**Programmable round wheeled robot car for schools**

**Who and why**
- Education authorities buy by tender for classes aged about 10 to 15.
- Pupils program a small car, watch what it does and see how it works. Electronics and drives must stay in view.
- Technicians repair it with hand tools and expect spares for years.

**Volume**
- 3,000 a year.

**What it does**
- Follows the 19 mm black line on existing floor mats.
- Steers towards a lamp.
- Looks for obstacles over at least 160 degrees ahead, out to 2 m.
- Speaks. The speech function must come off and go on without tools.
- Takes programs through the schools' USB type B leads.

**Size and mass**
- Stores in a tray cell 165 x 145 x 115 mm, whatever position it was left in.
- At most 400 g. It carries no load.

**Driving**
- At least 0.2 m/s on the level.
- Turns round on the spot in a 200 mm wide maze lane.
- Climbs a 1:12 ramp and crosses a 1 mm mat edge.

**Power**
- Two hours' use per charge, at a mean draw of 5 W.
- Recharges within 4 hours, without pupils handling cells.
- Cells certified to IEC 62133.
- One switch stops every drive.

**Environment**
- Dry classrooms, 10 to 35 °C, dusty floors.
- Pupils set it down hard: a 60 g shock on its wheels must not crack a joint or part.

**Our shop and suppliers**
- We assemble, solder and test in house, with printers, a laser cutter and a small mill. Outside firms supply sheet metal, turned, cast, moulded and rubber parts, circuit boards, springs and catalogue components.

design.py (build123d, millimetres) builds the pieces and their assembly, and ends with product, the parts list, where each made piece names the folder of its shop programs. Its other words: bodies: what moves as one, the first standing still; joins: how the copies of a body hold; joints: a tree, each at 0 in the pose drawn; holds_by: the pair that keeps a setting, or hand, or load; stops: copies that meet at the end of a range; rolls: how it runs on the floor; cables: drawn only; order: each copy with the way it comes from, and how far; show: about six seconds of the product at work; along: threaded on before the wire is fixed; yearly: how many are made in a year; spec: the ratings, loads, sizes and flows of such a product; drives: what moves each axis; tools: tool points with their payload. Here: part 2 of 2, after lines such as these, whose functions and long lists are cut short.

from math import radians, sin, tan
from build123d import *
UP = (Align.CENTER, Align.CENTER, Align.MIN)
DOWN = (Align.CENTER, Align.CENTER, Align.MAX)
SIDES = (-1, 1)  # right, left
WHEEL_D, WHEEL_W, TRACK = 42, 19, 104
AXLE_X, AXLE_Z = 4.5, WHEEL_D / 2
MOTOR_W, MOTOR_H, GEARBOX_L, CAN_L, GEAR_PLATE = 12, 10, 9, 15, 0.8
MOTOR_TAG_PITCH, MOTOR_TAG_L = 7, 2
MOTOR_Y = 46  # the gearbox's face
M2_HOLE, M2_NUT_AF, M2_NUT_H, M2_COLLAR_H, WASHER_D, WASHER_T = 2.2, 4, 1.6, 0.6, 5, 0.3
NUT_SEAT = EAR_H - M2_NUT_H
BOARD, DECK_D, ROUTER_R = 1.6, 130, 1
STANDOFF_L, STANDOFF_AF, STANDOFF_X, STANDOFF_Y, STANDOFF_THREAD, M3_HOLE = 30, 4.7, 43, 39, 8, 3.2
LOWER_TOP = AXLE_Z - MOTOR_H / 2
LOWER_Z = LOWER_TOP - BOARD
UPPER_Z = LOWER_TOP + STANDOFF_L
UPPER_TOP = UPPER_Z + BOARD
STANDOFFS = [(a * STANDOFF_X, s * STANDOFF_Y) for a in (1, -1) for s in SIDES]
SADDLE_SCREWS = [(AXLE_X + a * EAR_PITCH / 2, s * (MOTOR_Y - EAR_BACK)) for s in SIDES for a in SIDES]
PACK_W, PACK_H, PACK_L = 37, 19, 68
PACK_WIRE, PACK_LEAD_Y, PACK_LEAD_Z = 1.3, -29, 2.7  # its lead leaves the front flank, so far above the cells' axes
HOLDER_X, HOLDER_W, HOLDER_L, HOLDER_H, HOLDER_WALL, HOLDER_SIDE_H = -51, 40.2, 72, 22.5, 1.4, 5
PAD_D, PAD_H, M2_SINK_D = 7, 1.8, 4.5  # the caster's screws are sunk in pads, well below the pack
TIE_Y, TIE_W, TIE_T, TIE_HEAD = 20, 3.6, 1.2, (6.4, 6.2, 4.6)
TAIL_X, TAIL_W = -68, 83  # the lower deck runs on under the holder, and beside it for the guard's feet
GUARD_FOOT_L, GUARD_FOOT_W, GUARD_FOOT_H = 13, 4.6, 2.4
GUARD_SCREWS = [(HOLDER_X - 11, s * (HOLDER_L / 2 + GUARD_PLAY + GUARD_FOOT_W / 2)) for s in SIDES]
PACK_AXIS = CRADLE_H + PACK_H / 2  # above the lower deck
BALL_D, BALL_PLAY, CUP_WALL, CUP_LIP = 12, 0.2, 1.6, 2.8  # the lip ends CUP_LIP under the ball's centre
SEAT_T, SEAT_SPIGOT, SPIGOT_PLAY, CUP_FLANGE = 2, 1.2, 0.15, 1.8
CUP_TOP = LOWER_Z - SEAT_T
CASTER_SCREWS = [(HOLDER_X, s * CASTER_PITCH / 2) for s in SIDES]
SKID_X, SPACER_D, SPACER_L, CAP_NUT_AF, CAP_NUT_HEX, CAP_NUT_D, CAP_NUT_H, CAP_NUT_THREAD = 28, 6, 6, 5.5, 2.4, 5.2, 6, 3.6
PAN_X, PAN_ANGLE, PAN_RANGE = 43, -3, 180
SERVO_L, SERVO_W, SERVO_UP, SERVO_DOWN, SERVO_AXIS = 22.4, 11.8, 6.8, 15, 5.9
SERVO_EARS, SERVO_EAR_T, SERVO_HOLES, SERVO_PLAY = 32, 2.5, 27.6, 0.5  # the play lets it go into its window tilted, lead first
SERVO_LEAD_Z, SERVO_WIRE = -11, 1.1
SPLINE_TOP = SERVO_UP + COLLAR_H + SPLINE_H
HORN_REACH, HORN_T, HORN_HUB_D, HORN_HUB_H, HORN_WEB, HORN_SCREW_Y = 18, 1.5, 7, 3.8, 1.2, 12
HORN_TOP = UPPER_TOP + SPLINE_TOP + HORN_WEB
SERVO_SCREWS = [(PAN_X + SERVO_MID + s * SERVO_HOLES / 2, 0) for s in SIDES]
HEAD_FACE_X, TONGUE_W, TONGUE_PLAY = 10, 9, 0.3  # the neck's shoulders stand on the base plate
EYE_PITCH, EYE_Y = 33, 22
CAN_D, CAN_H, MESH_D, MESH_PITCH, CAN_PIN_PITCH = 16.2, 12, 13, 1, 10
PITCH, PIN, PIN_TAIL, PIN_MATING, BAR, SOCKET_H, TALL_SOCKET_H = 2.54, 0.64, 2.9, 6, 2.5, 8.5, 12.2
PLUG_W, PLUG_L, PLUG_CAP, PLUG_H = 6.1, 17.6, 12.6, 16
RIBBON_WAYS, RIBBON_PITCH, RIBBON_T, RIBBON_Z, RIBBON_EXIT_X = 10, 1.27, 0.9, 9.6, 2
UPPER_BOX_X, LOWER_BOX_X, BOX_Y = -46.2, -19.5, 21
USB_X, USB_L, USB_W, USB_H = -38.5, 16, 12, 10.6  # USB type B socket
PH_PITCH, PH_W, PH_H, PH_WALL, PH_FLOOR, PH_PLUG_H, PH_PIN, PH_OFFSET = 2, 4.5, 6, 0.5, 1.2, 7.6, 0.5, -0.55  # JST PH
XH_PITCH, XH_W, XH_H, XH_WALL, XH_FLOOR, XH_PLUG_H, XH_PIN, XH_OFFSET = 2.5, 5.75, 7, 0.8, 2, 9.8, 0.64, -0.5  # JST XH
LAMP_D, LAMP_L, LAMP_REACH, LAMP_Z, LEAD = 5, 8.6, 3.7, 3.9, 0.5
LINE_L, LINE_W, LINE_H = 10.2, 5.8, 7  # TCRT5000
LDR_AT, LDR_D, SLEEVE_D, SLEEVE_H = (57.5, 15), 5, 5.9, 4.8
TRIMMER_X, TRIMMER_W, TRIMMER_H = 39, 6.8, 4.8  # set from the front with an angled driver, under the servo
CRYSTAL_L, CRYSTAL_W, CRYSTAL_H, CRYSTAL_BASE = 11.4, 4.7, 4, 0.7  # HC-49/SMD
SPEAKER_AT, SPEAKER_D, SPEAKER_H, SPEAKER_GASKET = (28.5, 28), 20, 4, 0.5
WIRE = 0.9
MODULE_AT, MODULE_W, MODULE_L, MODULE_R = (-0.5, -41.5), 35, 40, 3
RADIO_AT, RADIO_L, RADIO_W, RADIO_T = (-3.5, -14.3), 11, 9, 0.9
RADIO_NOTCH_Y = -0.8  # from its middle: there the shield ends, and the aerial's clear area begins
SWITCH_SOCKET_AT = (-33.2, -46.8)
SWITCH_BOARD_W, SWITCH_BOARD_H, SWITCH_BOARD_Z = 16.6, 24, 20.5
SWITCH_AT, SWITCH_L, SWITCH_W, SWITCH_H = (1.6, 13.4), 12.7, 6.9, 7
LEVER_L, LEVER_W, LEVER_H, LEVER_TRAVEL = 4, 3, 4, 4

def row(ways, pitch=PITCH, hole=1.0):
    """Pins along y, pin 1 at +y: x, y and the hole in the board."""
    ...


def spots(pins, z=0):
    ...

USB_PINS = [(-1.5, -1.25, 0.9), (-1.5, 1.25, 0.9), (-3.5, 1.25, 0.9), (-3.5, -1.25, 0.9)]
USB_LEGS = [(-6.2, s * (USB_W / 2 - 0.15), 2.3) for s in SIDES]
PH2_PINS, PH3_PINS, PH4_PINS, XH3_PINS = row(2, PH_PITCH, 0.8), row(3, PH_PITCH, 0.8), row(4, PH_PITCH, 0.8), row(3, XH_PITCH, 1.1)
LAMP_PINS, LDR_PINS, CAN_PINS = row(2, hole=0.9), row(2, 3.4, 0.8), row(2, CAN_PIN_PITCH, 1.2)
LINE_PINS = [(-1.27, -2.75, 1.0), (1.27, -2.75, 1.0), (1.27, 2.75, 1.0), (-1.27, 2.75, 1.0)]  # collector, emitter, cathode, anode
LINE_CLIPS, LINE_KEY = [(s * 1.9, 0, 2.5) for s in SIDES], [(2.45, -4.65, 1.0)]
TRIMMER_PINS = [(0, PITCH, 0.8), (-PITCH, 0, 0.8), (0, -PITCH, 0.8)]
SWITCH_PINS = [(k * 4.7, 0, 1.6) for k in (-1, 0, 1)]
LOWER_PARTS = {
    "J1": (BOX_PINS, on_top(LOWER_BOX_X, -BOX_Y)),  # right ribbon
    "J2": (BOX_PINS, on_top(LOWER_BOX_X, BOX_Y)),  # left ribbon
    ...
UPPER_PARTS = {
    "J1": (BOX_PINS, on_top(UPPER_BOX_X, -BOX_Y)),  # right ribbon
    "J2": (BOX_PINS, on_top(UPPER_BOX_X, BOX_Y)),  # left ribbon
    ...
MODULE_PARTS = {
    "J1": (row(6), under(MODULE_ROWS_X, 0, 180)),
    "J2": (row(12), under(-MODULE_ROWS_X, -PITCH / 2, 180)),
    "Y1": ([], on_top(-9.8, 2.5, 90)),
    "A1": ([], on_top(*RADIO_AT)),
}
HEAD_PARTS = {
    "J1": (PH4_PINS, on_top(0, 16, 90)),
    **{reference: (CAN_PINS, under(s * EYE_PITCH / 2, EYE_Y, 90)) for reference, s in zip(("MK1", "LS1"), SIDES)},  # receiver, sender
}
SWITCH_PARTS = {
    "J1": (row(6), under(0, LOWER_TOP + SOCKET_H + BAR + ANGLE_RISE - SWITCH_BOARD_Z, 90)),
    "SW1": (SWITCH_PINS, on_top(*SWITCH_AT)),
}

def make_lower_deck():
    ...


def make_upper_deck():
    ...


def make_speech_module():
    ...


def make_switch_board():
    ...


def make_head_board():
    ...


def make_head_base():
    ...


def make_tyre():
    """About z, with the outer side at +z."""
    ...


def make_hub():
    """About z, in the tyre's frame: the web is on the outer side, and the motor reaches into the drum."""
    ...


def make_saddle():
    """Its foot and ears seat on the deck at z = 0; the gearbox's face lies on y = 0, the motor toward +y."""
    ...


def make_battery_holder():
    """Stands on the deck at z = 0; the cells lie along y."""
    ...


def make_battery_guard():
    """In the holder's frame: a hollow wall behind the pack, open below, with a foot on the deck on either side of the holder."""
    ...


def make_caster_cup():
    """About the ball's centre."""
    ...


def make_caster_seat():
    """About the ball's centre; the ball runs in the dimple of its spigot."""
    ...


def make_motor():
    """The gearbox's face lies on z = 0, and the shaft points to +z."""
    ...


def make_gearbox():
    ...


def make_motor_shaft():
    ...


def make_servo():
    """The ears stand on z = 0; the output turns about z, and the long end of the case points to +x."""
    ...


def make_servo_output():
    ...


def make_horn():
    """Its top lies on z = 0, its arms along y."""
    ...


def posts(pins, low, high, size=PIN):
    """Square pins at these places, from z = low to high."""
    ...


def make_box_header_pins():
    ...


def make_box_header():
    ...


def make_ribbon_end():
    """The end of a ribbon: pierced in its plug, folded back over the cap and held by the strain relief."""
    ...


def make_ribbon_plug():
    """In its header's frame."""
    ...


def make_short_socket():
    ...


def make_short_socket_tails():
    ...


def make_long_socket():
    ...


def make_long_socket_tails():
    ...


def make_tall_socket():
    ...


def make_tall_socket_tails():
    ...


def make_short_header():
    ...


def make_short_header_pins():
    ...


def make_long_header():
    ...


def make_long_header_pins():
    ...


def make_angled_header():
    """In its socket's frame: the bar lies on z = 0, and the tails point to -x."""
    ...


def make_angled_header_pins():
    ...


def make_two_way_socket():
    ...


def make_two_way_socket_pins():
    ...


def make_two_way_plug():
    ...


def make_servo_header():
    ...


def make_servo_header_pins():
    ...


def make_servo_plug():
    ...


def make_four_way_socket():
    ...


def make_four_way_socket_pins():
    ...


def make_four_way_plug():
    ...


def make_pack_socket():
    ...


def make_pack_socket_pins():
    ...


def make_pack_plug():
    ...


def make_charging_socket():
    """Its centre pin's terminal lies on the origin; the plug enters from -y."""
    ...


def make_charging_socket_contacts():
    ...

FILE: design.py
def make_usb_shell():
    """Its closed end lies on x = 0, its mouth toward -x."""
    with BuildPart() as shell:
        with BuildSketch(Plane.YZ):
            RectangleRounded(USB_W, USB_H, 0.6, align=(Align.CENTER, Align.MIN))
        extrude(amount=-USB_L)
        with Locations((-0.3, 0, 0.3)):
            Box(USB_L, USB_W - 0.6, USB_H - 0.6, align=(Align.MAX, Align.CENTER, Align.MIN), mode=Mode.SUBTRACT)
        with Locations((0, 0, 4.5), (0, 0, 8)):
            Box(0.4, 5, 1)  # stiffening beads
        with Locations(*[(-10.5, s * USB_W / 2, USB_H / 2 + z) for s in SIDES for z in (-1.6, 1.6)]):
            Box(6, 0.3, 0.5, mode=Mode.SUBTRACT)  # side springs
        with Locations(*[(-3.5, s * USB_W / 2, z) for s in SIDES for z in (3, 7.5)]):
            Box(1.6, 0.3, 1.6, mode=Mode.SUBTRACT)  # tabs of the back
        with Locations(*spots(USB_LEGS, 1)):
            Box(1.8, 0.3, PIN_TAIL + 1, align=DOWN)
        with Locations(*spots(USB_PINS, 0.3)):
            Cylinder(0.3, PIN_TAIL + 0.3, align=DOWN)
    return shell.part


def make_usb_insert():
    with BuildPart() as insert:
        with Locations((-0.3, 0, USB_H / 2)):
            Box(USB_L - 0.6, USB_W - 0.9, USB_H - 0.6, align=(Align.MAX, Align.CENTER, Align.CENTER))
        with BuildSketch(Plane.YZ.offset(-USB_L)) as mouth:  # USB type B
            with Locations((0, USB_H / 2)):
                Rectangle(8.45, 7.8)
                chamfer(mouth.vertices().group_by(Axis.Y)[-1], 1.4)
                Rectangle(5.6, 3.2, mode=Mode.SUBTRACT)
        extrude(amount=9, mode=Mode.SUBTRACT)
    return insert.part


# ---------------------------------------------------------------- bought sensors, lamps and switch


def make_transducer():
    with BuildPart() as can:
        Cylinder(CAN_D / 2, CAN_H, align=UP)
        fillet(can.edges().group_by(Axis.Z)[-1], 0.6)
        chamfer(can.edges().group_by(Axis.Z)[0], 0.3)
        with Locations((0, 0, CAN_H)):
            Cylinder(MESH_D / 2, 1.2, align=DOWN, mode=Mode.SUBTRACT)
        with Locations(*spots(CAN_PINS)):
            Cylinder(0.5, PIN_TAIL, align=DOWN)
    return can.part


def make_transducer_mesh():
    with BuildPart() as mesh:
        with Locations((0, 0, CAN_H - 1.2)):
            Cylinder(MESH_D / 2, 0.7, align=UP)
        with BuildSketch(Plane.XY.offset(CAN_H - 0.5)):
            with GridLocations(MESH_PITCH, 0, 12, 1):
                Rectangle(0.4, MESH_D)
            with GridLocations(0, MESH_PITCH, 1, 12):
                Rectangle(MESH_D, 0.4)
        extrude(amount=-0.2, mode=Mode.SUBTRACT)
    return mesh.part


def make_lamp():
    """A 5 mm LED that looks along +x."""
    with BuildPart() as lamp:
        with BuildSketch(Plane.XZ):
            with BuildLine():
                tip, r = LAMP_REACH + LAMP_L, LAMP_D / 2
                Polyline((tip, LAMP_Z), (LAMP_REACH, LAMP_Z), (LAMP_REACH, LAMP_Z + r + 0.4), (LAMP_REACH + 1, LAMP_Z + r + 0.4), (LAMP_REACH + 1, LAMP_Z + r), (tip - r, LAMP_Z + r))
                RadiusArc((tip - r, LAMP_Z + r), (tip, LAMP_Z), r)
            make_face()
        revolve(axis=Axis((0, 0, LAMP_Z), (1, 0, 0)))
    return lamp.part


def make_lamp_leads():
    with BuildPart() as leads:
        with BuildSketch(*[Plane.XZ.offset(y) for _, y, _ in LAMP_PINS]) as lead:
            a = LEAD / 2
            Polygon((-a, -PIN_TAIL), (a, -PIN_TAIL), (a, LAMP_Z - a), (LAMP_REACH, LAMP_Z - a), (LAMP_REACH, LAMP_Z + a), (-a, LAMP_Z + a), align=None)
            fillet(lead.vertices().group_by(Axis.X)[0].sort_by(Axis.Y)[-1], 0.8)
        extrude(amount=LEAD / 2, both=True)
    return leads.part


def make_photoresistor():
    with BuildPart() as cell:
        with Locations((0, 0, SLEEVE_H)):
            Cylinder(LDR_D / 2, 2, align=DOWN)
            with Locations(*[(k * 0.8, 0.3 * (-1) ** k) for k in range(-2, 3)]):
                Box(0.3, 2.4, 0.1, align=DOWN, mode=Mode.SUBTRACT)  # the light-sensitive track
        with Locations(*spots(LDR_PINS, SLEEVE_H - 2)):
            Cylinder(LEAD / 2, SLEEVE_H - 2 + PIN_TAIL, align=DOWN)
    return cell.part


def make_photoresistor_sleeve():
    with BuildPart() as sleeve:
        Cylinder(SLEEVE_D / 2, SLEEVE_H, align=UP)
        Cylinder(LDR_D / 2, SLEEVE_H, align=UP, mode=Mode.SUBTRACT)
    return sleeve.part


def make_line_sensor():
    """A TCRT5000; its infrared diode lies at the bevelled end."""
    with BuildPart() as sensor:
        Box(LINE_W, LINE_L, LINE_H - 2, align=UP)
        chamfer(sensor.edges().filter_by(Axis.Z).group_by(Axis.Y)[-1], 1)
        Box(LINE_W, 1, LINE_H, align=UP)  # wall between emitter and receiver
        with Locations(*[(0, s * 2.4, LINE_H - 2) for s in SIDES]):
            Sphere(1.5)
        with GridLocations(LINE_W - 0.8, 0, 2, 1):
            Box(0.8, 1.4, BOARD + 0.6, align=DOWN)  # clips, without their barbs
        with Locations(*spots(LINE_KEY)):
            Cylinder(0.4, 1, align=DOWN)  # it goes in only one way round
    return sensor.part


def make_line_sensor_leads():
    return posts(LINE_PINS, -PIN_TAIL, 0, LEAD)


def make_trimmer():
    with BuildPart() as trimmer:
        Box(TRIMMER_W, TRIMMER_W, TRIMMER_H, align=UP)
        fillet(trimmer.edges().filter_by(Axis.Z), 0.3)
        with BuildSketch(Plane.XY.offset(TRIMMER_H)):  # rotor with its cross slot
            Circle(1.9)
            Circle(1.7, mode=Mode.SUBTRACT)
            Rectangle(2.6, 0.6)
            Rectangle(0.6, 2.6)
        extrude(amount=-0.7, mode=Mode.SUBTRACT)
    return trimmer.part


def make_trimmer_leads():
    return posts(TRIMMER_PINS, -PIN_TAIL, 0, LEAD)


def hc49():
    with BuildPart() as crystal:
        with BuildSketch():
            SlotOverall(CRYSTAL_L, CRYSTAL_W)
        extrude(amount=CRYSTAL_BASE)
        with BuildSketch():
            SlotOverall(CRYSTAL_L - 1, CRYSTAL_W - 1)
        extrude(amount=CRYSTAL_H)
        fillet(crystal.edges().group_by(Axis.Z)[-1], 0.4)
        Box(CRYSTAL_L + 1.2, 0.8, 0.25, align=UP)  # leads
    return crystal.part


def make_controller_crystal():
    return hc49()


def make_crystal():
    return hc49()


def make_radio_board():
    with BuildPart() as radio:
        Box(RADIO_L, RADIO_W, RADIO_T, align=UP)
        with GridLocations(RADIO_L, 2, 2, 4):
            Cylinder(0.35, RADIO_T, align=UP, mode=Mode.SUBTRACT)  # castellated pads
    return radio.part


def make_radio_shield():
    with BuildPart() as shield:
        with BuildSketch(Plane.XY.offset(RADIO_T)):
            Polygon((-4.2, 4), (-4.2, -4), (-1.6, -4), (-1.6, RADIO_NOTCH_Y), (4.4, RADIO_NOTCH_Y), (4.4, 4), align=None)
        extrude(amount=1.6)
        fillet(shield.edges().group_by(Axis.Z)[-1], 0.2)
    return shield.part


def make_radio_aerial():
    with BuildPart() as aerial:
        with Locations((1.6, -2.8, RADIO_T)):
            Box(3.2, 1.6, 1.1, align=UP)
    return aerial.part


def make_switch():
    with BuildPart() as switch:
        Box(SWITCH_L - 0.4, SWITCH_W - 0.4, SWITCH_H, align=UP)
        with Locations((0, 0, 0.8)):
            Box(SWITCH_L, SWITCH_W, SWITCH_H - 0.8, align=UP)  # steel frame
        with Locations(*[(s * SWITCH_L / 2, 0, z) for s in SIDES for z in (2.6, 5.6)]):
            Box(0.4, 3.5, 1, mode=Mode.SUBTRACT)
        with Locations((0, 0, SWITCH_H)):
            Box(LEVER_L + LEVER_TRAVEL, LEVER_W + 0.1, 2, align=DOWN, mode=Mode.SUBTRACT)
        with Locations(*spots(SWITCH_PINS)):
            Box(1.2, 0.4, PIN_TAIL, align=DOWN)
    return switch.part


def make_switch_lever():
    with BuildPart() as lever:
        with Locations((-LEVER_TRAVEL / 2, 0, SWITCH_H - 1.95)):
            Box(LEVER_L, LEVER_W, LEVER_H + 1.95, align=UP)
        chamfer(lever.edges().group_by(Axis.Z)[-1], 0.3)
    return lever.part


def make_speaker():
    """Faces down, toward its gasket on z = 0."""
    with BuildPart() as speaker:
        with BuildSketch(Plane.XZ):
            r, rim = SPEAKER_D / 2, SPEAKER_GASKET
            Polygon((0, rim + 0.3), (3, rim + 0.9), (r - 1.6, rim), (r, rim), (r, rim + 0.6), (r - 2.4, 2.5), (5, 2.5), (5, SPEAKER_H), (0, SPEAKER_H), align=None)
        revolve(axis=Axis.Z)
        with Locations((-6.3, 0, 2.5)):
            Box(2, 4, 0.6, align=UP)  # solder tags
    return speaker.part


def make_speaker_gasket():
    with BuildPart() as gasket:
        Cylinder(SPEAKER_D / 2, SPEAKER_GASKET, align=UP)
        Cylinder(SPEAKER_D / 2 - 1.6, SPEAKER_GASKET, align=UP, mode=Mode.SUBTRACT)
    return gasket.part


# ---------------------------------------------------------------- standard parts


def make_battery_pack():
    """About its middle; the cells lie along y in their sleeve."""
    with BuildPart() as pack:
        with BuildSketch(Plane.XZ):
            SlotOverall(PACK_W, PACK_H)
        extrude(amount=PACK_L / 2, both=True)
        fillet(pack.edges().group_by(Axis.Y)[0] + pack.edges().group_by(Axis.Y)[-1], 1.5)
        with BuildSketch(Plane.XZ.offset(PACK_L / 2), Plane.XZ.offset(-PACK_L / 2)):  # the sleeve's open ends, over insulating card
            SlotOverall(PACK_W - 6, PACK_H - 6)
        extrude(amount=0.2, both=True, mode=Mode.SUBTRACT)
    return pack.part


def make_pack_tie():
    """In the holder's frame: round the pack, the holder and the deck's tail, with its head under the deck's slot."""
    half, r = PACK_W / 2, PACK_H / 2
    with BuildPart() as tie:
        with BuildSketch(Plane.XZ) as bundle:
            with BuildLine():
                Polyline((half, PACK_AXIS), (half, -BOARD), (TAIL_X - HOLDER_X, -BOARD), (-half, 0), (-half, PACK_AXIS))
                for s in SIDES:
                    RadiusArc((s * half, PACK_AXIS), (s * (half - r), PACK_AXIS + r), -s * r)
                Line((r - half, PACK_AXIS + r), (half - r, PACK_AXIS + r))
            inside = make_face()
            offset(amount=TIE_T)
            add(inside, mode=Mode.SUBTRACT)
        extrude(amount=TIE_W / 2, both=True)
        with Locations((half + TIE_T / 2, 0, -BOARD)):
            Box(*TIE_HEAD, align=DOWN)
        fillet(tie.edges().group_by(Axis.Z)[0], 0.4)
    return tie.part


def make_ball():
    with BuildPart() as ball:
        Sphere(BALL_D / 2)
    return ball.part


def make_standoff():
    with BuildPart() as standoff:
        with BuildSketch():
            RegularPolygon(STANDOFF_AF / 2, 6, major_radius=False)
        extrude(amount=STANDOFF_L)
        with Locations((0, 0, 0), (0, 0, STANDOFF_L - STANDOFF_THREAD)):
            Cylinder(1.5, STANDOFF_THREAD, align=UP, mode=Mode.SUBTRACT)  # M3
    return standoff.part


def make_deck_screw():
    """ISO 4762 M3 x 6."""
    with BuildPart() as screw:
        Cylinder(2.75, 3, align=UP)
        chamfer(screw.edges().group_by(Axis.Z)[-1], 0.25)
        with Locations((0, 0, 1.4)):
            with PolarLocations(2.75, 36):
                Box(0.2, 0.2, 2.2, mode=Mode.SUBTRACT)  # knurl
        Cylinder(1.5, 6, align=DOWN)
        chamfer(screw.edges().group_by(Axis.Z)[0], 0.35)
        with BuildSketch(Plane.XY.offset(3)):
            RegularPolygon(1.25, 6, major_radius=False)
        extrude(amount=-1.65, mode=Mode.SUBTRACT)
    return screw.part


def pan_screw(length):
    """ISO 7045 M2."""
    with BuildPart() as screw:
        Cylinder(2, 1.6, align=UP)
        fillet(screw.edges().group_by(Axis.Z)[-1], 0.8)
        Cylinder(1, length, align=DOWN)
        chamfer(screw.edges().group_by(Axis.Z)[0], 0.24)
        with Locations((0, 0, 1.6)):
            Box(2, 0.5, 0.8, align=DOWN, mode=Mode.SUBTRACT)
            Box(0.5, 2, 0.8, align=DOWN, mode=Mode.SUBTRACT)
    return screw.part


def make_chassis_screw():
    return pan_screw(10)


def make_servo_screw():
    return pan_screw(8)


def make_guard_screw():
    return pan_screw(8)


def make_head_screw():
    return pan_screw(6)


def make_horn_screw():
    return pan_screw(5)


def make_caster_screw():
    """ISO 10642 M2 x 10; the top of its head lies on z = 0."""
    sink = M2_SINK_D / 2 - 1
    with BuildPart() as screw:
        Cylinder(1, 10, align=DOWN)
        chamfer(screw.edges().group_by(Axis.Z)[0], 0.2)
        Cone(1, M2_SINK_D / 2, sink, align=DOWN)
        with BuildSketch():
            RegularPolygon(0.65, 6, major_radius=False)
        extrude(amount=-0.85, mode=Mode.SUBTRACT)
    return screw.part


def make_skid_screw():
    """ISO 7045 M3 x 10."""
    with BuildPart() as screw:
        Cylinder(2.8, 2.4, align=UP)
        fillet(screw.edges().group_by(Axis.Z)[-1], 1.2)
        Cylinder(1.5, 10, align=DOWN)
        chamfer(screw.edges().group_by(Axis.Z)[0], 0.35)
        with Locations((0, 0, 2.4)):
            Box(3, 0.7, 1.2, align=DOWN, mode=Mode.SUBTRACT)
            Box(0.7, 3, 1.2, align=DOWN, mode=Mode.SUBTRACT)
    return screw.part


def make_skid_spacer():
    with BuildPart() as spacer:
        Cylinder(SPACER_D / 2, SPACER_L, align=UP)
        chamfer(spacer.edges().filter_by(GeomType.CIRCLE), 0.2)
        Cylinder(M3_HOLE / 2, SPACER_L, align=UP, mode=Mode.SUBTRACT)
    return spacer.part


def make_skid_nut():
    """DIN 1587 M3."""
    with BuildPart() as nut:
        Cylinder(CAP_NUT_D / 2, CAP_NUT_H, align=UP)
        fillet(nut.edges().group_by(Axis.Z)[-1], CAP_NUT_D / 2 - 0.2)
        with BuildSketch():
            RegularPolygon(CAP_NUT_AF / 2, 6, major_radius=False)
        extrude(amount=CAP_NUT_HEX)
        Cylinder(1.5, CAP_NUT_THREAD, align=UP, mode=Mode.SUBTRACT)
    return nut.part


def make_lock_nut():
    """ISO 10511 M2, with its flats toward x."""
    with BuildPart() as nut:
        with BuildSketch():
            RegularPolygon(M2_NUT_AF / 2, 6, major_radius=False, rotation=30)
        extrude(amount=M2_NUT_H)
        with Locations((0, 0, M2_NUT_H)):
            Cone(1.9, 1.6, M2_COLLAR_H, align=UP)
        Cylinder(1, M2_NUT_H + M2_COLLAR_H, align=UP, mode=Mode.SUBTRACT)
    return nut.part


def make_washer():
    """ISO 7089 M2."""
    with BuildPart() as washer:
        Cylinder(WASHER_D / 2, WASHER_T, align=UP)
        Cylinder(M2_HOLE / 2, WASHER_T, align=UP, mode=Mode.SUBTRACT)
    return washer.part


# ---------------------------------------------------------------- places

LOWER, UPPER = Pos(0, 0, LOWER_Z), Pos(0, 0, UPPER_Z)
MODULE = Pos(*MODULE_AT, UPPER_TOP + SOCKET_H + BAR)
SWITCH_BOARD = Plane((SWITCH_SOCKET_AT[0] - BAR / 2, SWITCH_SOCKET_AT[1], SWITCH_BOARD_Z), x_dir=(0, -1, 0), z_dir=(-1, 0, 0)).location
SERVO = Pos(PAN_X, 0, UPPER_TOP)
PAN = Pos(PAN_X, 0, HORN_TOP) * Rot(0, 0, PAN_ANGLE)
HEAD = PAN * Plane((HEAD_FACE_X, 0, BOARD), x_dir=(0, -1, 0), z_dir=(-1, 0, 0)).location
AXLES = [Pos(AXLE_X, 0, AXLE_Z) * Rot(0, 0, turn) for turn in (0, 180)]
MOTORS = [axle * Pos(0, -MOTOR_Y, 0) * Rot(90, 0, 0) for axle in AXLES]
WHEELS = [axle * Pos(0, -TRACK / 2, 0) * Rot(90, 0, 0) for axle in AXLES]
CASTER = Pos(HOLDER_X, 0, BALL_D / 2)
HOLDER = Pos(HOLDER_X, 0, LOWER_TOP)
PACK = HOLDER * Pos(0, 0, PACK_AXIS)
SPEAKER = Pos(*SPEAKER_AT, LOWER_TOP)
FROM_BELOW = Rot(180, 0, 0)
HEAD_SCREWS = [PAN * Pos(0, s * HORN_SCREW_Y, 0) for s in SIDES]
NUTS = [*[Pos(x, y, LOWER_TOP + NUT_SEAT) for x, y in SADDLE_SCREWS], *[Pos(x, y, CUP_TOP - CUP_FLANGE) * FROM_BELOW for x, y in CASTER_SCREWS],
        *[Pos(x, y, UPPER_Z) * FROM_BELOW for x, y in SERVO_SCREWS], *[screw * Pos(0, 0, -HORN_T) * FROM_BELOW for screw in HEAD_SCREWS],
        *[Pos(x, y, LOWER_Z) * FROM_BELOW for x, y in GUARD_SCREWS]]


def seats(board, parts, *references):
    return [board * parts[reference][1] for reference in references]


BOXES = seats(LOWER, LOWER_PARTS, "J1", "J2") + seats(UPPER, UPPER_PARTS, "J1", "J2")
SHORT_SOCKETS = seats(LOWER, LOWER_PARTS, "J3") + seats(UPPER, UPPER_PARTS, "J4")
TWO_WAYS = seats(LOWER, LOWER_PARTS, "J4", "J5", "J6")
FOUR_WAYS = seats(UPPER, UPPER_PARTS, "J7", "J8") + seats(HEAD, HEAD_PARTS, "J1")
LAMP_SEATS = seats(LOWER, LOWER_PARTS, "D1", "D2", "D3")
LINE_SEATS = seats(LOWER, LOWER_PARTS, "U11", "U12", "U13", "U14")
LDR_SEATS = seats(UPPER, UPPER_PARTS, "R21", "R22")
EYES = seats(HEAD, HEAD_PARTS, "MK1", "LS1")
CRYSTALS = seats(UPPER, UPPER_PARTS, "Y2") + seats(MODULE, MODULE_PARTS, "Y1")
PACK_SOCKET, JACK, TRIMMER = seats(LOWER, LOWER_PARTS, "J7", "J8", "RV1")
USB, LONG_SOCKET, TALL_SOCKET, SERVO_HEADER, CONTROLLER_CRYSTAL = seats(UPPER, UPPER_PARTS, "J3", "J5", "J6", "J9", "Y1")
SHORT_HEADER, LONG_HEADER, RADIO = seats(MODULE, MODULE_PARTS, "J1", "J2", "A1")
ANGLED_HEADER = SHORT_SOCKETS[0] * Pos(0, 0, SOCKET_H)
SWITCH = SWITCH_BOARD * SWITCH_PARTS["SW1"][1]


def copies(piece, places):
    return [place * piece for place in places]


if __name__ == "__main__":
    assembly = Compound(children=[
        LOWER * make_lower_deck(),  # Lower deck-1
        UPPER * make_upper_deck(),  # Upper deck-1
        MODULE * make_speech_module(),  # Speech module-1
        SWITCH_BOARD * make_switch_board(),  # Switch board-1
        PAN * make_head_base(),  # Head base-1
        HEAD * make_head_board(),  # Head board-1
        *copies(make_standoff(), [Pos(x, y, LOWER_TOP) for x, y in STANDOFFS]),  # Standoff
        *copies(make_deck_screw(), [Pos(x, y, LOWER_Z) * FROM_BELOW for x, y in STANDOFFS] + [Pos(x, y, UPPER_TOP) for x, y in STANDOFFS]),  # Deck screw
        *copies(make_tyre(), WHEELS),  # Tyre
        *copies(make_hub(), WHEELS),  # Hub
        *copies(make_motor(), MOTORS),  # Motor
        *copies(make_gearbox(), MOTORS),  # Gearbox
        *copies(make_motor_shaft(), MOTORS),  # Motor shaft
        *copies(make_saddle(), [axle * Pos(0, -MOTOR_Y, -MOTOR_H / 2) for axle in AXLES]),  # Saddle
        *copies(make_chassis_screw(), [Pos(x, y, LOWER_Z) * FROM_BELOW for x, y in SADDLE_SCREWS]),  # Chassis screw
        *copies(make_caster_screw(), [Pos(x, y, LOWER_TOP + PAD_H) for x, y in CASTER_SCREWS]),  # Caster screw
        *copies(make_lock_nut(), NUTS),  # Lock nut
        HOLDER * make_battery_holder(),  # Battery holder-1
        HOLDER * make_battery_guard(),  # Battery guard-1
        *copies(make_guard_screw(), [Pos(x, y, LOWER_TOP + GUARD_FOOT_H) for x, y in GUARD_SCREWS]),  # Guard screw
        PACK * make_battery_pack(),  # Battery pack-1
        *copies(make_pack_tie(), [HOLDER * Pos(0, s * TIE_Y) for s in SIDES]),  # Pack tie
        PACK_SOCKET * make_pack_socket(),  # Pack socket-1
        PACK_SOCKET * make_pack_socket_pins(),  # Pack socket pins-1
        PACK_SOCKET * make_pack_plug(),  # Pack plug-1
        JACK * make_charging_socket(),  # Charging socket-1
        JACK * make_charging_socket_contacts(),  # Charging socket contacts-1
        Pos(SKID_X, 0, LOWER_TOP) * make_skid_screw(),  # Skid screw-1
        Pos(SKID_X, 0, LOWER_Z - SPACER_L) * make_skid_spacer(),  # Skid spacer-1
        Pos(SKID_X, 0, LOWER_Z - SPACER_L) * FROM_BELOW * make_skid_nut(),  # Skid nut-1
        CASTER * make_caster_seat(),  # Caster seat-1
        CASTER * make_caster_cup(),  # Caster cup-1
        CASTER * make_ball(),  # Ball-1
        SERVO * make_servo(),  # Servo-1
        SERVO * Rot(0, 0, PAN_ANGLE) * make_servo_output(),  # Servo output-1
        PAN * make_horn(),  # Horn-1
        PAN * make_horn_screw(),  # Horn screw-1
        *copies(make_servo_screw(), [Pos(x, y, UPPER_TOP + SERVO_EAR_T) for x, y in SERVO_SCREWS]),  # Servo screw
        *copies(make_washer(), [screw * Pos(0, 0, BOARD) for screw in HEAD_SCREWS]),  # Washer
        *copies(make_head_screw(), [screw * Pos(0, 0, BOARD + WASHER_T) for screw in HEAD_SCREWS]),  # Head screw
        *copies(make_transducer(), EYES),  # Transducer
        *copies(make_transducer_mesh(), EYES),  # Transducer mesh
        *copies(make_box_header(), BOXES),  # Box header
        *copies(make_box_header_pins(), BOXES),  # Box header pins
        *copies(make_ribbon_plug(), BOXES),  # Ribbon plug
        *copies(make_ribbon_end(), BOXES),  # Ribbon end
        USB * make_usb_shell(),  # USB socket-1
        USB * make_usb_insert(),  # USB socket insert-1
        *copies(make_short_socket(), SHORT_SOCKETS),  # Short socket
        *copies(make_short_socket_tails(), SHORT_SOCKETS),  # Short socket tails
        LONG_SOCKET * make_long_socket(),  # Long socket-1
        LONG_SOCKET * make_long_socket_tails(),  # Long socket tails-1
        TALL_SOCKET * make_tall_socket(),  # Tall socket-1
        TALL_SOCKET * make_tall_socket_tails(),  # Tall socket tails-1
        SHORT_HEADER * make_short_header(),  # Short header-1
        SHORT_HEADER * make_short_header_pins(),  # Short header pins-1
        LONG_HEADER * make_long_header(),  # Long header-1
        LONG_HEADER * make_long_header_pins(),  # Long header pins-1
        ANGLED_HEADER * make_angled_header(),  # Angled header-1
        ANGLED_HEADER * make_angled_header_pins(),  # Angled header pins-1
        SERVO_HEADER * make_servo_header(),  # Servo header-1
        SERVO_HEADER * make_servo_header_pins(),  # Servo header pins-1
        SERVO_HEADER * make_servo_plug(),  # Servo plug-1
        *copies(make_two_way_socket(), TWO_WAYS),  # Two-way socket
        *copies(make_two_way_socket_pins(), TWO_WAYS),  # Two-way socket pins
        *copies(make_two_way_plug(), TWO_WAYS),  # Two-way plug
        *copies(make_four_way_socket(), FOUR_WAYS),  # Four-way socket
        *copies(make_four_way_socket_pins(), FOUR_WAYS),  # Four-way socket pins
        *copies(make_four_way_plug(), FOUR_WAYS[1:]),  # Four-way plug
        *copies(make_lamp(), LAMP_SEATS),  # Lamp
        *copies(make_lamp_leads(), LAMP_SEATS),  # Lamp leads
        *copies(make_line_sensor(), LINE_SEATS),  # Line sensor
        *copies(make_line_sensor_leads(), LINE_SEATS),  # Line sensor leads
        *copies(make_photoresistor(), LDR_SEATS),  # Photoresistor
        *copies(make_photoresistor_sleeve(), LDR_SEATS),  # Photoresistor sleeve
        TRIMMER * make_trimmer(),  # Trimmer-1
        TRIMMER * make_trimmer_leads(),  # Trimmer leads-1
        CONTROLLER_CRYSTAL * make_controller_crystal(),  # Controller crystal-1
        *copies(make_crystal(), CRYSTALS),  # Crystal
        RADIO * make_radio_board(),  # Radio-1
        RADIO * make_radio_shield(),  # Radio shield-1
        RADIO * make_radio_aerial(),  # Radio aerial-1
        SWITCH * make_switch(),  # Power switch-1
        SWITCH * make_switch_lever(),  # Power switch lever-1
        SPEAKER * make_speaker(),  # Loudspeaker-1
        SPEAKER * make_speaker_gasket(),  # Loudspeaker gasket-1
    ])


# ---------------------------------------------------------------- cables

X, Y, Z = Vector(1, 0, 0), Vector(0, 1, 0), Vector(0, 0, 1)
RIBBON_EXIT_Z, RIBBON_RUN_Z = PLUG_CAP + RIBBON_T, 42.4  # the ribbons run forward over the pack
LEAD_BEND = 4.5  # the least radius of the pack's and the servo's leads
RIBBON_LOOPS = {-1: (-53.8, 69.4), 1: (-56.2, 68.4)}  # how far back and how high each one stands


def at(place, x=0, y=0, z=0):
    return (place * Pos(x, y, z)).position


def cable(d, finish, *points):
    """Each point: place, direction, and its body if that is not the frame."""
    return {"d": d, "finish": finish, "through": [[p[2] if len(p) > 2 else "frame", list(Vector(p[0])), list(Vector(p[1]).normalized())] for p in points]}


def ribbon(side):
    """Ten conductors side by side, from the upper deck's plug to the lower deck's."""
    (back, top), up, down = RIBBON_LOOPS[side], UPPER_BOX_X + RIBBON_EXIT_X, LOWER_BOX_X + RIBBON_EXIT_X
    r, bend = (up - back) / 2, 6.5
    way = [(up, UPPER_TOP + RIBBON_EXIT_Z, Z), (up, top - r, Z), (up - r, top, -X), (back, top - r, -Z), (back, RIBBON_RUN_Z + bend, -Z), (back + bend, RIBBON_RUN_Z, X),
           (down - bend, RIBBON_RUN_Z, X), (down, RIBBON_RUN_Z - bend, -Z), (down, LOWER_TOP + RIBBON_EXIT_Z, -Z)]
    return [cable(RIBBON_PITCH - 0.02, "#d8d8d4 plastic" if k else "#d9909c plastic", *[((x, side * BOX_Y + y, z), heading) for x, z, heading in way])
            for k, (_, y, _) in enumerate(row(RIBBON_WAYS, RIBBON_PITCH))]


def motor_lead(motor, plug):
    inward = (at(motor, z=-1) - at(motor)).normalized()
    wires = []
    for s, finish, (_, y, _) in zip(SIDES, ("red plastic", "black plastic"), PH2_PINS):
        tag, end = at(motor, s * MOTOR_TAG_PITCH / 2, 0, -GEARBOX_L - CAN_L - MOTOR_TAG_L), at(plug, 0, y, PH_PLUG_H - 1)
        rise = tag + inward * 4 + Z * 4
        wires.append(cable(WIRE, finish, (tag, inward), (rise, Z), ((rise + end) / 2 + Z * 6, inward), (end + Z * 2, -Z), (end, -Z)))
    return wires


def speaker_lead():
    wires = []
    for s, finish, (_, y, _) in zip((1, -1), ("red plastic", "black plastic"), PH2_PINS):
        tag, end = at(SPEAKER, -6.3, s * 1.2, 3.1), at(TWO_WAYS[2], 0, y, PH_PLUG_H - 1)
        wires.append(cable(WIRE, finish, (tag, Z), (tag + Z * 5, Z), ((tag + end) / 2 + Z * 10, end - tag - Z * (end - tag).Z), (end + Z * 2, -Z), (end, -Z)))
    return wires


def pack_lead():
    """Plus, thermistor and minus: out of the pack's flank, to the right and down into the plug."""
    wires = []
    for k, finish, (_, y, _) in zip((-1, 0, 1), ("red plastic", "white plastic", "black plastic"), XH3_PINS):
        rise = PACK_LEAD_Z + k * (PACK_WIRE + 0.1)
        start, end = at(PACK, (PACK_W - PACK_H) / 2 + (PACK_H**2 / 4 - rise**2) ** 0.5, PACK_LEAD_Y, rise), at(PACK_SOCKET, 0, y, XH_PLUG_H - 1)
        wires.append(cable(PACK_WIRE, finish, (start, X), ((end.X - LEAD_BEND, start.Y, start.Z), X), ((end.X, start.Y - LEAD_BEND, start.Z), -Y),
                           ((end.X, end.Y + LEAD_BEND, start.Z), -Y), ((end.X, end.Y, start.Z - LEAD_BEND), -Z), (end, -Z)))
    return wires


def servo_lead():
    """It turns to the left and hangs in a bow under its plug, all on the upper deck."""
    wires = []
    for k, finish, (_, y, _) in zip((-1, 0, 1), ("brown plastic", "red plastic", "orange plastic"), PH3_PINS):
        start, end = at(SERVO, 1 - SERVO_AXIS, k * SERVO_WIRE, SERVO_LEAD_Z), at(SERVO_HEADER, 0, y, PH_PLUG_H - 1)
        r, x, low = LEAD_BEND + (1 - k) * SERVO_WIRE, at(SERVO_HEADER).X + k * SERVO_WIRE, end.Z - 2 * LEAD_BEND
        wires.append(cable(SERVO_WIRE - 0.05, finish, (start, -X), ((x + r, start.Y, start.Z), -X), ((x, start.Y + r, start.Z), Y),
                           ((end.X, end.Y - LEAD_BEND, low), Y), ((end.X, end.Y, low + LEAD_BEND), Z), (end, Z)))
    return wires


def sonar_lead():
    """It loops down behind the head and leaves low, where the cheeks sweep over it."""
    wires = []
    for finish, (_, y, _) in zip(("red plastic", "yellow plastic", "blue plastic", "black plastic"), PH4_PINS):
        start, end = at(FOUR_WAYS[2], 0, y, PH_PLUG_H - 1), at(FOUR_WAYS[1], 0, y, PH_PLUG_H - 1)
        back = at(FOUR_WAYS[2], 0, y, PH_PLUG_H) - start
        wires.append(cable(WIRE, finish, (start, back, "head"), (start + back * 2, back, "head"), (start + back * 6 - Z * 4, -Z, "head"),
                           (end + Vector(5, -20, 13), (-0.6, 0.8, 0)), (end + Z * 4, -Z), (end, -Z)))
    return wires


# ---------------------------------------------------------------- product


def each(piece, *numbers):
    return [f"{piece}-{n}" for n in numbers]


def unit(bought, **parts):
    """The pieces of one bought unit: name (with _ for a space) = material, finish, grams."""
    return {name.replace("_", " ").replace(" way", "-way"): {"bought": bought, "material": material, "finish": finish, "grams": grams} for name, (material, finish, grams) in parts.items()}


def black(grams):
    return "pbt, glass-filled", "black plastic", grams


def white(grams):
    return "pa6", "white plastic", grams


def tinned(grams):
    return "brass", "tin", grams


def female(d, pitch, start, end):
    return {"male": False, "d": d, "pitch": pitch, "from": [0, 0, start], "to": [0, 0, end]}


def put(copies, way=Z, travel=15):
    return {"put": [copies] if isinstance(copies, str) else copies, "from": list(way), "travel": travel}


def fit(pieces, numbers, way=Z, travel=15):
    """One step for each copy of a bought unit."""
    return [put([f"{piece}-{n}" for piece in pieces], way, travel) for n in numbers]


FORWARD = at(PAN, 1) - at(PAN)
BOARD_LOOK = {"material": "FR4", "finish": "black plastic"}

pieces = {
    "Lower deck": {"folder": "lower_deck", **BOARD_LOOK},
    "Upper deck": {"folder": "upper_deck", **BOARD_LOOK},
    "Speech module": {"folder": "speech_module", **BOARD_LOOK},
    "Switch board": {"folder": "switch_board", **BOARD_LOOK},
    "Head board": {"folder": "head_board", **BOARD_LOOK},
    "Head base": {"folder": "head_base", **BOARD_LOOK},
    "Tyre": {"folder": "tyre", "material": "rubber NR", "finish": "black rubber"},
    "Hub": {"folder": "hub", "material": "ABS", "finish": "white plastic"},
    "Saddle": {"folder": "saddle", "material": "ABS", "finish": "clear"},

    "Battery holder": {"folder": "battery_holder", "material": "ABS V0", "finish": "black plastic"},
    "Battery guard": {"folder": "battery_guard", "material": "ABS V0", "finish": "black plastic"},
    "Caster cup": {"folder": "caster_cup", "material": "acetal (POM)", "finish": "black plastic"},
    "Caster seat": {"folder": "caster_seat", "material": "acetal (POM)", "finish": "black plastic"},
    "Ball": {"bought": "BALL 12"},
    "Deck screw": {"bought": "ISO4762 M3x6", "finish": "nickel"},  # bought with a locking patch on the thread
    "Chassis screw": {"bought": "ISO7045 M2x10"},  # for the saddles; their tips stand above the nuts, between the decks
    "Caster screw": {"bought": "ISO10642 M2x10"},
    "Skid screw": {"bought": "ISO7045 M3x10", "finish": "blackened steel"},  # bought with a locking patch on the thread
    "Skid nut": {"bought": "DIN1587 M3"},
    "Servo screw": {"bought": "ISO7045 M2x8", "finish": "blackened steel"},
    "Guard screw": {"bought": "ISO7045 M2x8", "finish": "blackened steel"},
    "Head screw": {"bought": "ISO7045 M2x6"},
    "Horn screw": {"bought": "ISO7045 M2x5"},
    "Lock nut": {"bought": "ISO10511 M2"},
    "Washer": {"bought": "ISO7089 M2"},
    "Pack tie": {"bought": "cable tie 3.6 x 200, nylon, 180 N", "material": "pa66", "finish": "black plastic", "grams": 0.7, "flexible": True},  # with its tail cut off
    **unit("lithium-ion battery pack 2S1P 18650, 7.4 V, 2000 mAh, with 4 A protection board, 10 kohm B3950 thermistor and lead", Battery_pack=("steel", "#27b9d4 plastic", 92)),
    **unit("round spacer M3 x 6, bore 3.2, outside 6, nylon", Skid_spacer=white(0.14)),
    **unit("hexagon standoff M3 x 30, female-female, 4.7 across flats, brass", Standoff=("brass", "brass", 3.9)),
    **unit("micro metal gear motor N20, 100:1, 6 V (3 to 9 V), 120 rpm, stall 0.085 N m at 0.36 A", Motor=("steel", "zinc steel", 6), Gearbox=("brass", "brass", 2.8), Motor_shaft=("steel", "steel", 1.2)),
    **unit("hobby servo micro 9 g SG90, 4.8 V, 0.18 N m, with horn and a 50 mm lead", Servo=("pc", "#1a35d8 plastic", 8.4), Servo_output=("pom", "white plastic", 0.2), Horn=white(0.35)),
    **unit("ultrasonic transducer 16 x 12, 40 kHz, 20 V", Transducer=("aluminium", "aluminium", 1.9), Transducer_mesh=black(0.1)),
    **unit("box header 2x5, 2.54 mm pitch, 3 A", Box_header=black(1.1), Box_header_pins=tinned(0.4)),
    **unit("IDC plug 2x5 with strain relief, on a 10-way ribbon, 1 A", Ribbon_plug=black(1.5), Ribbon_end=("copper wire in pvc", "#d8d8d4 plastic", 0.3)),
    **unit("USB type B socket, angled, 5 V", USB_socket=("brass", "nickel", 2.1), USB_socket_insert=white(1.4)),
    **unit("socket strip 1x6, 2.54 mm pitch, 8.5 mm high", Short_socket=black(0.4), Short_socket_tails=tinned(0.25)),
    **unit("socket strip 1x12, 2.54 mm pitch, 8.5 mm high", Long_socket=black(0.8), Long_socket_tails=tinned(0.5)),
    **unit("socket strip 1x4, 2.54 mm pitch, 12.2 mm high", Tall_socket=black(0.4), Tall_socket_tails=tinned(0.25)),
    **unit("pin strip 1x6, 2.54 mm pitch, straight", Short_header=black(0.1), Short_header_pins=tinned(0.25)),
    **unit("pin strip 1x12, 2.54 mm pitch, straight", Long_header=black(0.2), Long_header_pins=tinned(0.5)),
    **unit("pin strip 1x6, 2.54 mm pitch, angled", Angled_header=black(0.1), Angled_header_pins=tinned(0.3)),
    **unit("JST PH socket, 2-way, 2 A", Two_way_socket=white(0.1), Two_way_socket_pins=tinned(0.04)),
    **unit("JST PH socket, 3-way, 2 A", Servo_header=white(0.12), Servo_header_pins=tinned(0.05)),
    **unit("JST PH socket, 4-way, 2 A", Four_way_socket=white(0.15), Four_way_socket_pins=tinned(0.07)),
    **unit("JST PH plug, 2-way, 2 A", Two_way_plug=white(0.15)),
    **unit("JST PH plug, 3-way, 2 A", Servo_plug=white(0.22)),
    **unit("JST PH plug, 4-way, 2 A", Four_way_plug=white(0.3)),
    **unit("JST XH socket, 3-way, 3 A, black", Pack_socket=black(0.2), Pack_socket_pins=tinned(0.1)),
    **unit("JST XH plug, 3-way, 3 A, black", Pack_plug=black(0.35)),
    **unit("DC barrel socket 5.5 x 2.1, for boards, 24 V 2.5 A", Charging_socket=black(1.23), Charging_socket_contacts=("brass", "nickel", 0.42)),
    **unit("white LED 5 mm, clear, 20 mA, leads bent", Lamp=("epoxy", "clear", 0.2), Lamp_leads=tinned(0.04)),
    **unit("reflective infrared sensor TCRT5000", Line_sensor=black(0.3), Line_sensor_leads=tinned(0.03)),
    **unit("photoresistor GL5528 in a light sleeve", Photoresistor=("ceramic", "#b98d90 plastic", 0.15), Photoresistor_sleeve=black(0.05)),
    **unit("trimmer potentiometer 3362P, 10 kohm", Trimmer=("pbt", "#1450c8 plastic", 0.35), Trimmer_leads=tinned(0.02)),
    **unit("quartz crystal HC-49/SMD, 16 MHz", Controller_crystal=("steel", "nickel", 0.5)),
    **unit("quartz crystal HC-49/SMD, 12 MHz", Crystal=("steel", "nickel", 0.5)),
    **unit("2.4 GHz serial radio module, 3.3 V, 11 x 9", Radio=("FR4", "#8fcf6a plastic", 0.2), Radio_shield=("nickel silver", "nickel", 0.15),
           Radio_aerial=("ceramic", "white plastic", 0.02)),
    **unit("slide switch SPDT, 12.7 x 6.9, 3 A, 4 mm travel", Power_switch=("steel", "zinc steel", 1.5), Power_switch_lever=("pom", "black plastic", 0.1)),
    **unit("small loudspeaker 20 x 4, 8 ohm, 0.5 W, self-adhesive", Loudspeaker=("steel", "zinc steel", 2.2), Loudspeaker_gasket=("card", "black plastic", 0.05)),
}
pieces["Standoff"]["threads"] = [female(3, 0.5, 0, STANDOFF_THREAD), female(3, 0.5, STANDOFF_L, STANDOFF_L - STANDOFF_THREAD)]
pieces["Servo output"]["threads"] = [female(2, 0.4, SPLINE_TOP, SPLINE_TOP - 5)]

soldered = {
    "Lower deck-1": [*each("Box header pins", 1, 2), "Short socket tails-1", "Pack socket pins-1", "Charging socket contacts-1", "Trimmer leads-1", *each("Two-way socket pins", 1, 2, 3),
                     *each("Lamp leads", 1, 2, 3), *each("Line sensor leads", 1, 2, 3, 4)],
    "Upper deck-1": [*each("Box header pins", 3, 4), "USB socket-1", "Short socket tails-2", "Long socket tails-1", "Tall socket tails-1", "Servo header pins-1",
                     *each("Four-way socket pins", 1, 2), *each("Photoresistor", 1, 2), "Controller crystal-1", "Crystal-1"],
    "Speech module-1": ["Short header pins-1", "Long header pins-1", "Crystal-2", "Radio-1"],
    "Switch board-1": ["Angled header pins-1", "Power switch-1"],
    "Head board-1": [*each("Transducer", 1, 2), "Four-way socket pins-3", "Head base-1"],
}
plugged = [*zip(each("Ribbon plug", 1, 2, 3, 4), each("Box header pins", 1, 2, 3, 4)), *zip(each("Two-way plug", 1, 2, 3), each("Two-way socket pins", 1, 2, 3)),
           *zip(each("Four-way plug", 1, 2), each("Four-way socket pins", 2, 3)), ("Servo plug-1", "Servo header pins-1"), ("Pack plug-1", "Pack socket pins-1"),
           ("Angled header pins-1", "Short socket tails-1"), ("Short header pins-1", "Short socket tails-2"), ("Long header pins-1", "Long socket tails-1")]

BOX, PLUG = ("Box header", "Box header pins"), ("Ribbon plug", "Ribbon end")
SHORT_SOCKET, FOUR_WAY = ("Short socket", "Short socket tails"), ("Four-way socket", "Four-way socket pins")

# Crystals and radio are reflowed with their boards, and each plug comes on its lead; here they are steps of their own
order = [
    {"put": ["Lower deck-1"]},
    *fit(BOX, (1, 2)), *fit(SHORT_SOCKET, (1,)), *fit(("Two-way socket", "Two-way socket pins"), (1, 2, 3)),
    *fit(("Pack socket", "Pack socket pins"), (1,)), *fit(("Charging socket", "Charging socket contacts"), (1,)),
    *fit(("Trimmer", "Trimmer leads"), (1,)), *fit(("Lamp", "Lamp leads"), (1, 2, 3)), *fit(("Line sensor", "Line sensor leads"), (1, 2, 3, 4), -Z),
    put("Battery holder-1"),
    {"group": "caster", "steps": [{"put": ["Caster cup-1"]}, put("Ball-1"), put("Caster seat-1")]},
    put("@caster", -Z), put(each("Caster screw", 1, 2), travel=35), put(each("Lock nut", 5, 6), -Z),
    put("Skid screw-1"), put("Skid spacer-1", -Z), put("Skid nut-1", -Z),
    # Nuts and motor are pressed into each saddle and stay there; one hand then holds it on its pegs while the other drives the screws.
    *[step for n in (1, 2) for step in (
        {"group": f"drive {n}", "steps": [{"put": [f"Saddle-{n}"]}, put(each("Lock nut", 2 * n - 1, 2 * n)), *fit(("Motor", "Gearbox", "Motor shaft"), (n,), -Z)]},
        put(f"@drive {n}"), put(each("Chassis screw", 2 * n - 1, 2 * n), -Z))],
    *[step for n, s in zip((1, 2), SIDES) for step in (
        {"group": f"wheel {n}", "steps": [{"put": [f"Hub-{n}"]}, put(f"Tyre-{n}", Y * s, 25)]}, put(f"@wheel {n}", Y * s, 25))],
    *fit(("Loudspeaker", "Loudspeaker gasket"), (1,)), put(each("Two-way plug", 1, 2, 3)),
    # The pack is changed from behind, with both decks and the ribbons in place: the guard is taken off, the ties are cut, and the pack is lifted 2 mm and drawn out.
    put("Battery pack-1", travel=25), {"put": each("Pack tie", 1, 2), "in_place": "tied"}, put("Pack plug-1"),
    put("Battery guard-1", travel=25), put(each("Guard screw", 1, 2)), put(each("Lock nut", 11, 12), -Z),
    put(each("Standoff", 1, 2, 3, 4), travel=30), put(each("Deck screw", 1, 2, 3, 4), -Z),
    {"group": "switch board", "steps": [{"put": ["Switch board-1"]}, *fit(("Angled header", "Angled header pins"), (1,), X), *fit(("Power switch", "Power switch lever"), (1,), -X)]},
    put("@switch board"), *fit(PLUG, (1, 2)),
    {"group": "upper deck", "steps": [
        {"put": ["Upper deck-1"]}, put(["Controller crystal-1", "Crystal-1"]), *fit(BOX, (3, 4)), *fit(("USB socket", "USB socket insert"), (1,)), *fit(SHORT_SOCKET, (2,)),
        *fit(("Long socket", "Long socket tails"), (1,)), *fit(("Tall socket", "Tall socket tails"), (1,)), *fit(FOUR_WAY, (1, 2)),
        *fit(("Servo header", "Servo header pins"), (1,), -Z), *fit(("Photoresistor", "Photoresistor sleeve"), (1, 2)), *fit(("Servo", "Servo output"), (1,), travel=25),
        put(each("Servo screw", 1, 2), travel=25), put(each("Lock nut", 7, 8), -Z, 25), put("Servo plug-1", -Z)]},
    put("@upper deck", travel=25), put(each("Deck screw", 5, 6, 7, 8)),
    *fit(PLUG, (3, 4)),
    {"group": "module", "steps": [{"put": ["Speech module-1"]}, put("Crystal-2"), *fit(("Radio", "Radio shield", "Radio aerial"), (1,)),
                                  *fit(("Short header", "Short header pins"), (1,), -Z), *fit(("Long header", "Long header pins"), (1,), -Z)]},
    put("@module"),
    {"group": "sonar", "steps": [{"put": ["Head board-1"]}, *fit(("Transducer", "Transducer mesh"), (1, 2), FORWARD), *fit(FOUR_WAY, (3,), -FORWARD), put("Head base-1", -Z),
                                 put("Horn-1", -Z), put(each("Washer", 1, 2), travel=45), put(each("Head screw", 1, 2), travel=45), put(each("Lock nut", 9, 10), -Z)]},
    put("@sonar"), put("Horn screw-1", travel=45), put("Four-way plug-1"), put("Four-way plug-2", -FORWARD),
]

product = {
    "name": "Round two-deck teaching robot with sonar head",
    "yearly": 3000,
    "pieces": pieces,
    "bodies": {
        "frame": ["Lower deck-1"],
        "right wheel": ["Motor shaft-1", "Hub-1", "Tyre-1"],
        "left wheel": ["Motor shaft-2", "Hub-2", "Tyre-2"],
        "head": ["Servo output-1", "Horn-1", "Horn screw-1", "Head base-1", "Head board-1", *each("Head screw", 1, 2), *each("Washer", 1, 2), *each("Lock nut", 9, 10),
                 *each("Transducer", 1, 2), *each("Transducer mesh", 1, 2), "Four-way socket-3", "Four-way socket pins-3", "Four-way plug-2"],
        "caster ball": ["Ball-1"],
        "switch lever": ["Power switch lever-1"],
    },
    "joins": [
        *[[part, board, "solder"] for board, parts in soldered.items() for part in parts],
        *[[a, b, "press"] for a, b in plugged],  # plugged: sprung contacts grip the pins, and a hand pulls them off
        *[[f"{kind} socket tails-{n}", f"{kind} socket-{n}", "press"] for kind, n in (("Short", 1), ("Short", 2), ("Long", 1), ("Tall", 1))],  # as bought
        *[[f"Hub-{n}", f"Motor shaft-{n}", "press"] for n in (1, 2)],
        *[[f"Hub-{n}", f"Tyre-{n}", "press"] for n in (1, 2)],  # stretched over the rim, between its own lips
        *[[f"{piece}-{n}", f"Saddle-{n}", "press"] for piece in ("Motor", "Gearbox") for n in (1, 2)],  # between crush ribs
        *[[f"Lock nut-{k}", f"Saddle-{n}", "press"] for n in (1, 2) for k in (2 * n - 1, 2 * n)],
        *[[f"Pack tie-{n}", held, "tie"] for n in (1, 2) for held in ("Battery pack-1", "Lower deck-1")],
        ["Loudspeaker gasket-1", "Lower deck-1", "glue"],
    ],
    "joints": [
        *[{"name": name, "type": "hinge", "on": "frame", "moves": name, "at": [AXLE_X, s * MOTOR_Y, AXLE_Z], "axis": [0, 1, 0]} for name, s in zip(("right wheel", "left wheel"), SIDES)],
        {"name": "pan", "type": "hinge", "on": "frame", "moves": "head", "at": [PAN_X, 0, HORN_TOP], "axis": [0, 0, 1], "range": [-PAN_RANGE / 2 - PAN_ANGLE, PAN_RANGE / 2 - PAN_ANGLE]},
        {"name": "caster", "type": "ball", "on": "frame", "moves": "caster ball", "at": list(at(CASTER)), "axis": [0, 1, 0], "range": [-180, 180]},  # endless every way
        {"name": "power", "type": "slide", "on": "frame", "moves": "switch lever", "at": list(at(SWITCH, z=SWITCH_H)), "axis": [0, -1, 0], "range": [0, LEVER_TRAVEL],
         "holds_by": ["Power switch lever-1", "Power switch-1"]},  # the switch's own detent; 0 is off
    ],
    "stops": [{"joint": "power", "at": end, "between": ["Power switch lever-1", "Power switch-1"]} for end in (0, LEVER_TRAVEL)],
    "drives": [  # peak is the stall torque; rated is taken as a quarter of it for the gearmotors and a third for the servo
        *[{"joint": name, "by": [f"Motor-{n}", f"Motor shaft-{n}"], "rated": 0.02, "peak": 0.085, "speed": 720} for n, name in ((1, "right wheel"), (2, "left wheel"))],
        {"joint": "pan", "by": ["Servo-1", "Servo output-1"], "rated": 0.06, "peak": 0.18, "speed": 500},
    ],
    "tools": [{"on": "Head board-1", "at": list(at(HEAD, 0, EYE_Y, -CAN_H)), "payload_kg": 0}],  # the sonar's face; the robot carries no load
    "rolls": {"along": [1, 0, 0], "wheels": [["right wheel", "Tyre-1"], ["left wheel", "Tyre-2"], ["caster.turn", "Ball-1"]]},
    # Rails
    #   7.4 V, 2 A (1.9 A with every drive stalled): the pack, through its own protection board, its keyed lead, a resettable fuse beside its socket on the lower deck,
    #     and the switch on the switch board. The switch is the stop: off, it cuts every drive.
    #   12 V, 0.9 A: from a plug-in adapter (left out) by the charging socket, to the charger alone. It gives the pack 1 A up to 8.4 V, fills it in under 3 hours,
    #     shows that by a red lamp, and stops when the pack's thermistor is under 3 or over 46 degrees.
    #   5.3 V, 2 A: step-down converter on the lower deck; up the left ribbon (0.7 A) to the servo, and through a diode to the lamps and RGB lights (0.3 A).
    #   5 V, 0.45 A (0.17 A idle): controller, sonar, module, buzzer and line sensors, by the right ribbon. From the 5.3 V through a diode; with the switch off, from USB
    #     through a 0.5 A fuse and a transistor, which leave 4.6 V of a port's 4.75. USB reaches no drive, light or charger.
    #     A TVS array at the USB socket clamps both data lines and the port's 5 V.
    #   3.3 V, 0.2 A: regulator on the speech module.
    # Drives, sensors and outputs
    #   Wheel motors, 0.12 A each at rated torque and 0.44 A at stall on a full pack: TB6612 (1.2 A a bridge) on the lower deck, and for each a resettable fuse that
    #     holds 0.125 A and trips from 0.29 A, and a two-wire lead; commands by the right ribbon, pulsed at 15.6 kHz. No brakes or encoders.
    #   Pan servo, 0.7 A at stall: 5.3 V and pulse by its three-wire lead from a keyed socket under the upper deck.
    #   Sonar: four-wire lead from the upper deck (5 V, trigger, echo, ground).
    #   Line sensors, lamps and RGB lights: on the lower deck, by the left ribbon, key, buzzer and infrared receiver: on the upper deck.
    #   Loudspeaker: amplifier on the speech module, down the left ribbon and a two-wire lead.
    "cables": [*ribbon(-1), *ribbon(1),  # each is one flat cable, listed as its ten conductors
               *motor_lead(MOTORS[0], TWO_WAYS[0]), *motor_lead(MOTORS[1], TWO_WAYS[1]), *speaker_lead(), *pack_lead(), *servo_lead(), *sonar_lead()],
    "order": order,
    "show": [
        {"move": {"power": LEVER_TRAVEL}, "seconds": 0.3},
        {"light": True, "seconds": 0.2},
        {"move": {"roll": 140}, "seconds": 1.2},
        {"move": {"pan": 80}, "seconds": 0.6},
        {"move": {"pan": -75}, "seconds": 1.1},
        {"move": {"pan": -PAN_ANGLE}, "seconds": 0.6},
        {"move": {"roll": -60, "pan": 30}, "seconds": 1.4},
        {"move": {"roll": 0, "pan": 0}, "seconds": 0.8},
    ],
    "spec": {"grams": 325, "size": [144, 130, 102], "volts": 7.4, "watts": 5, "run_hours": 2},
}
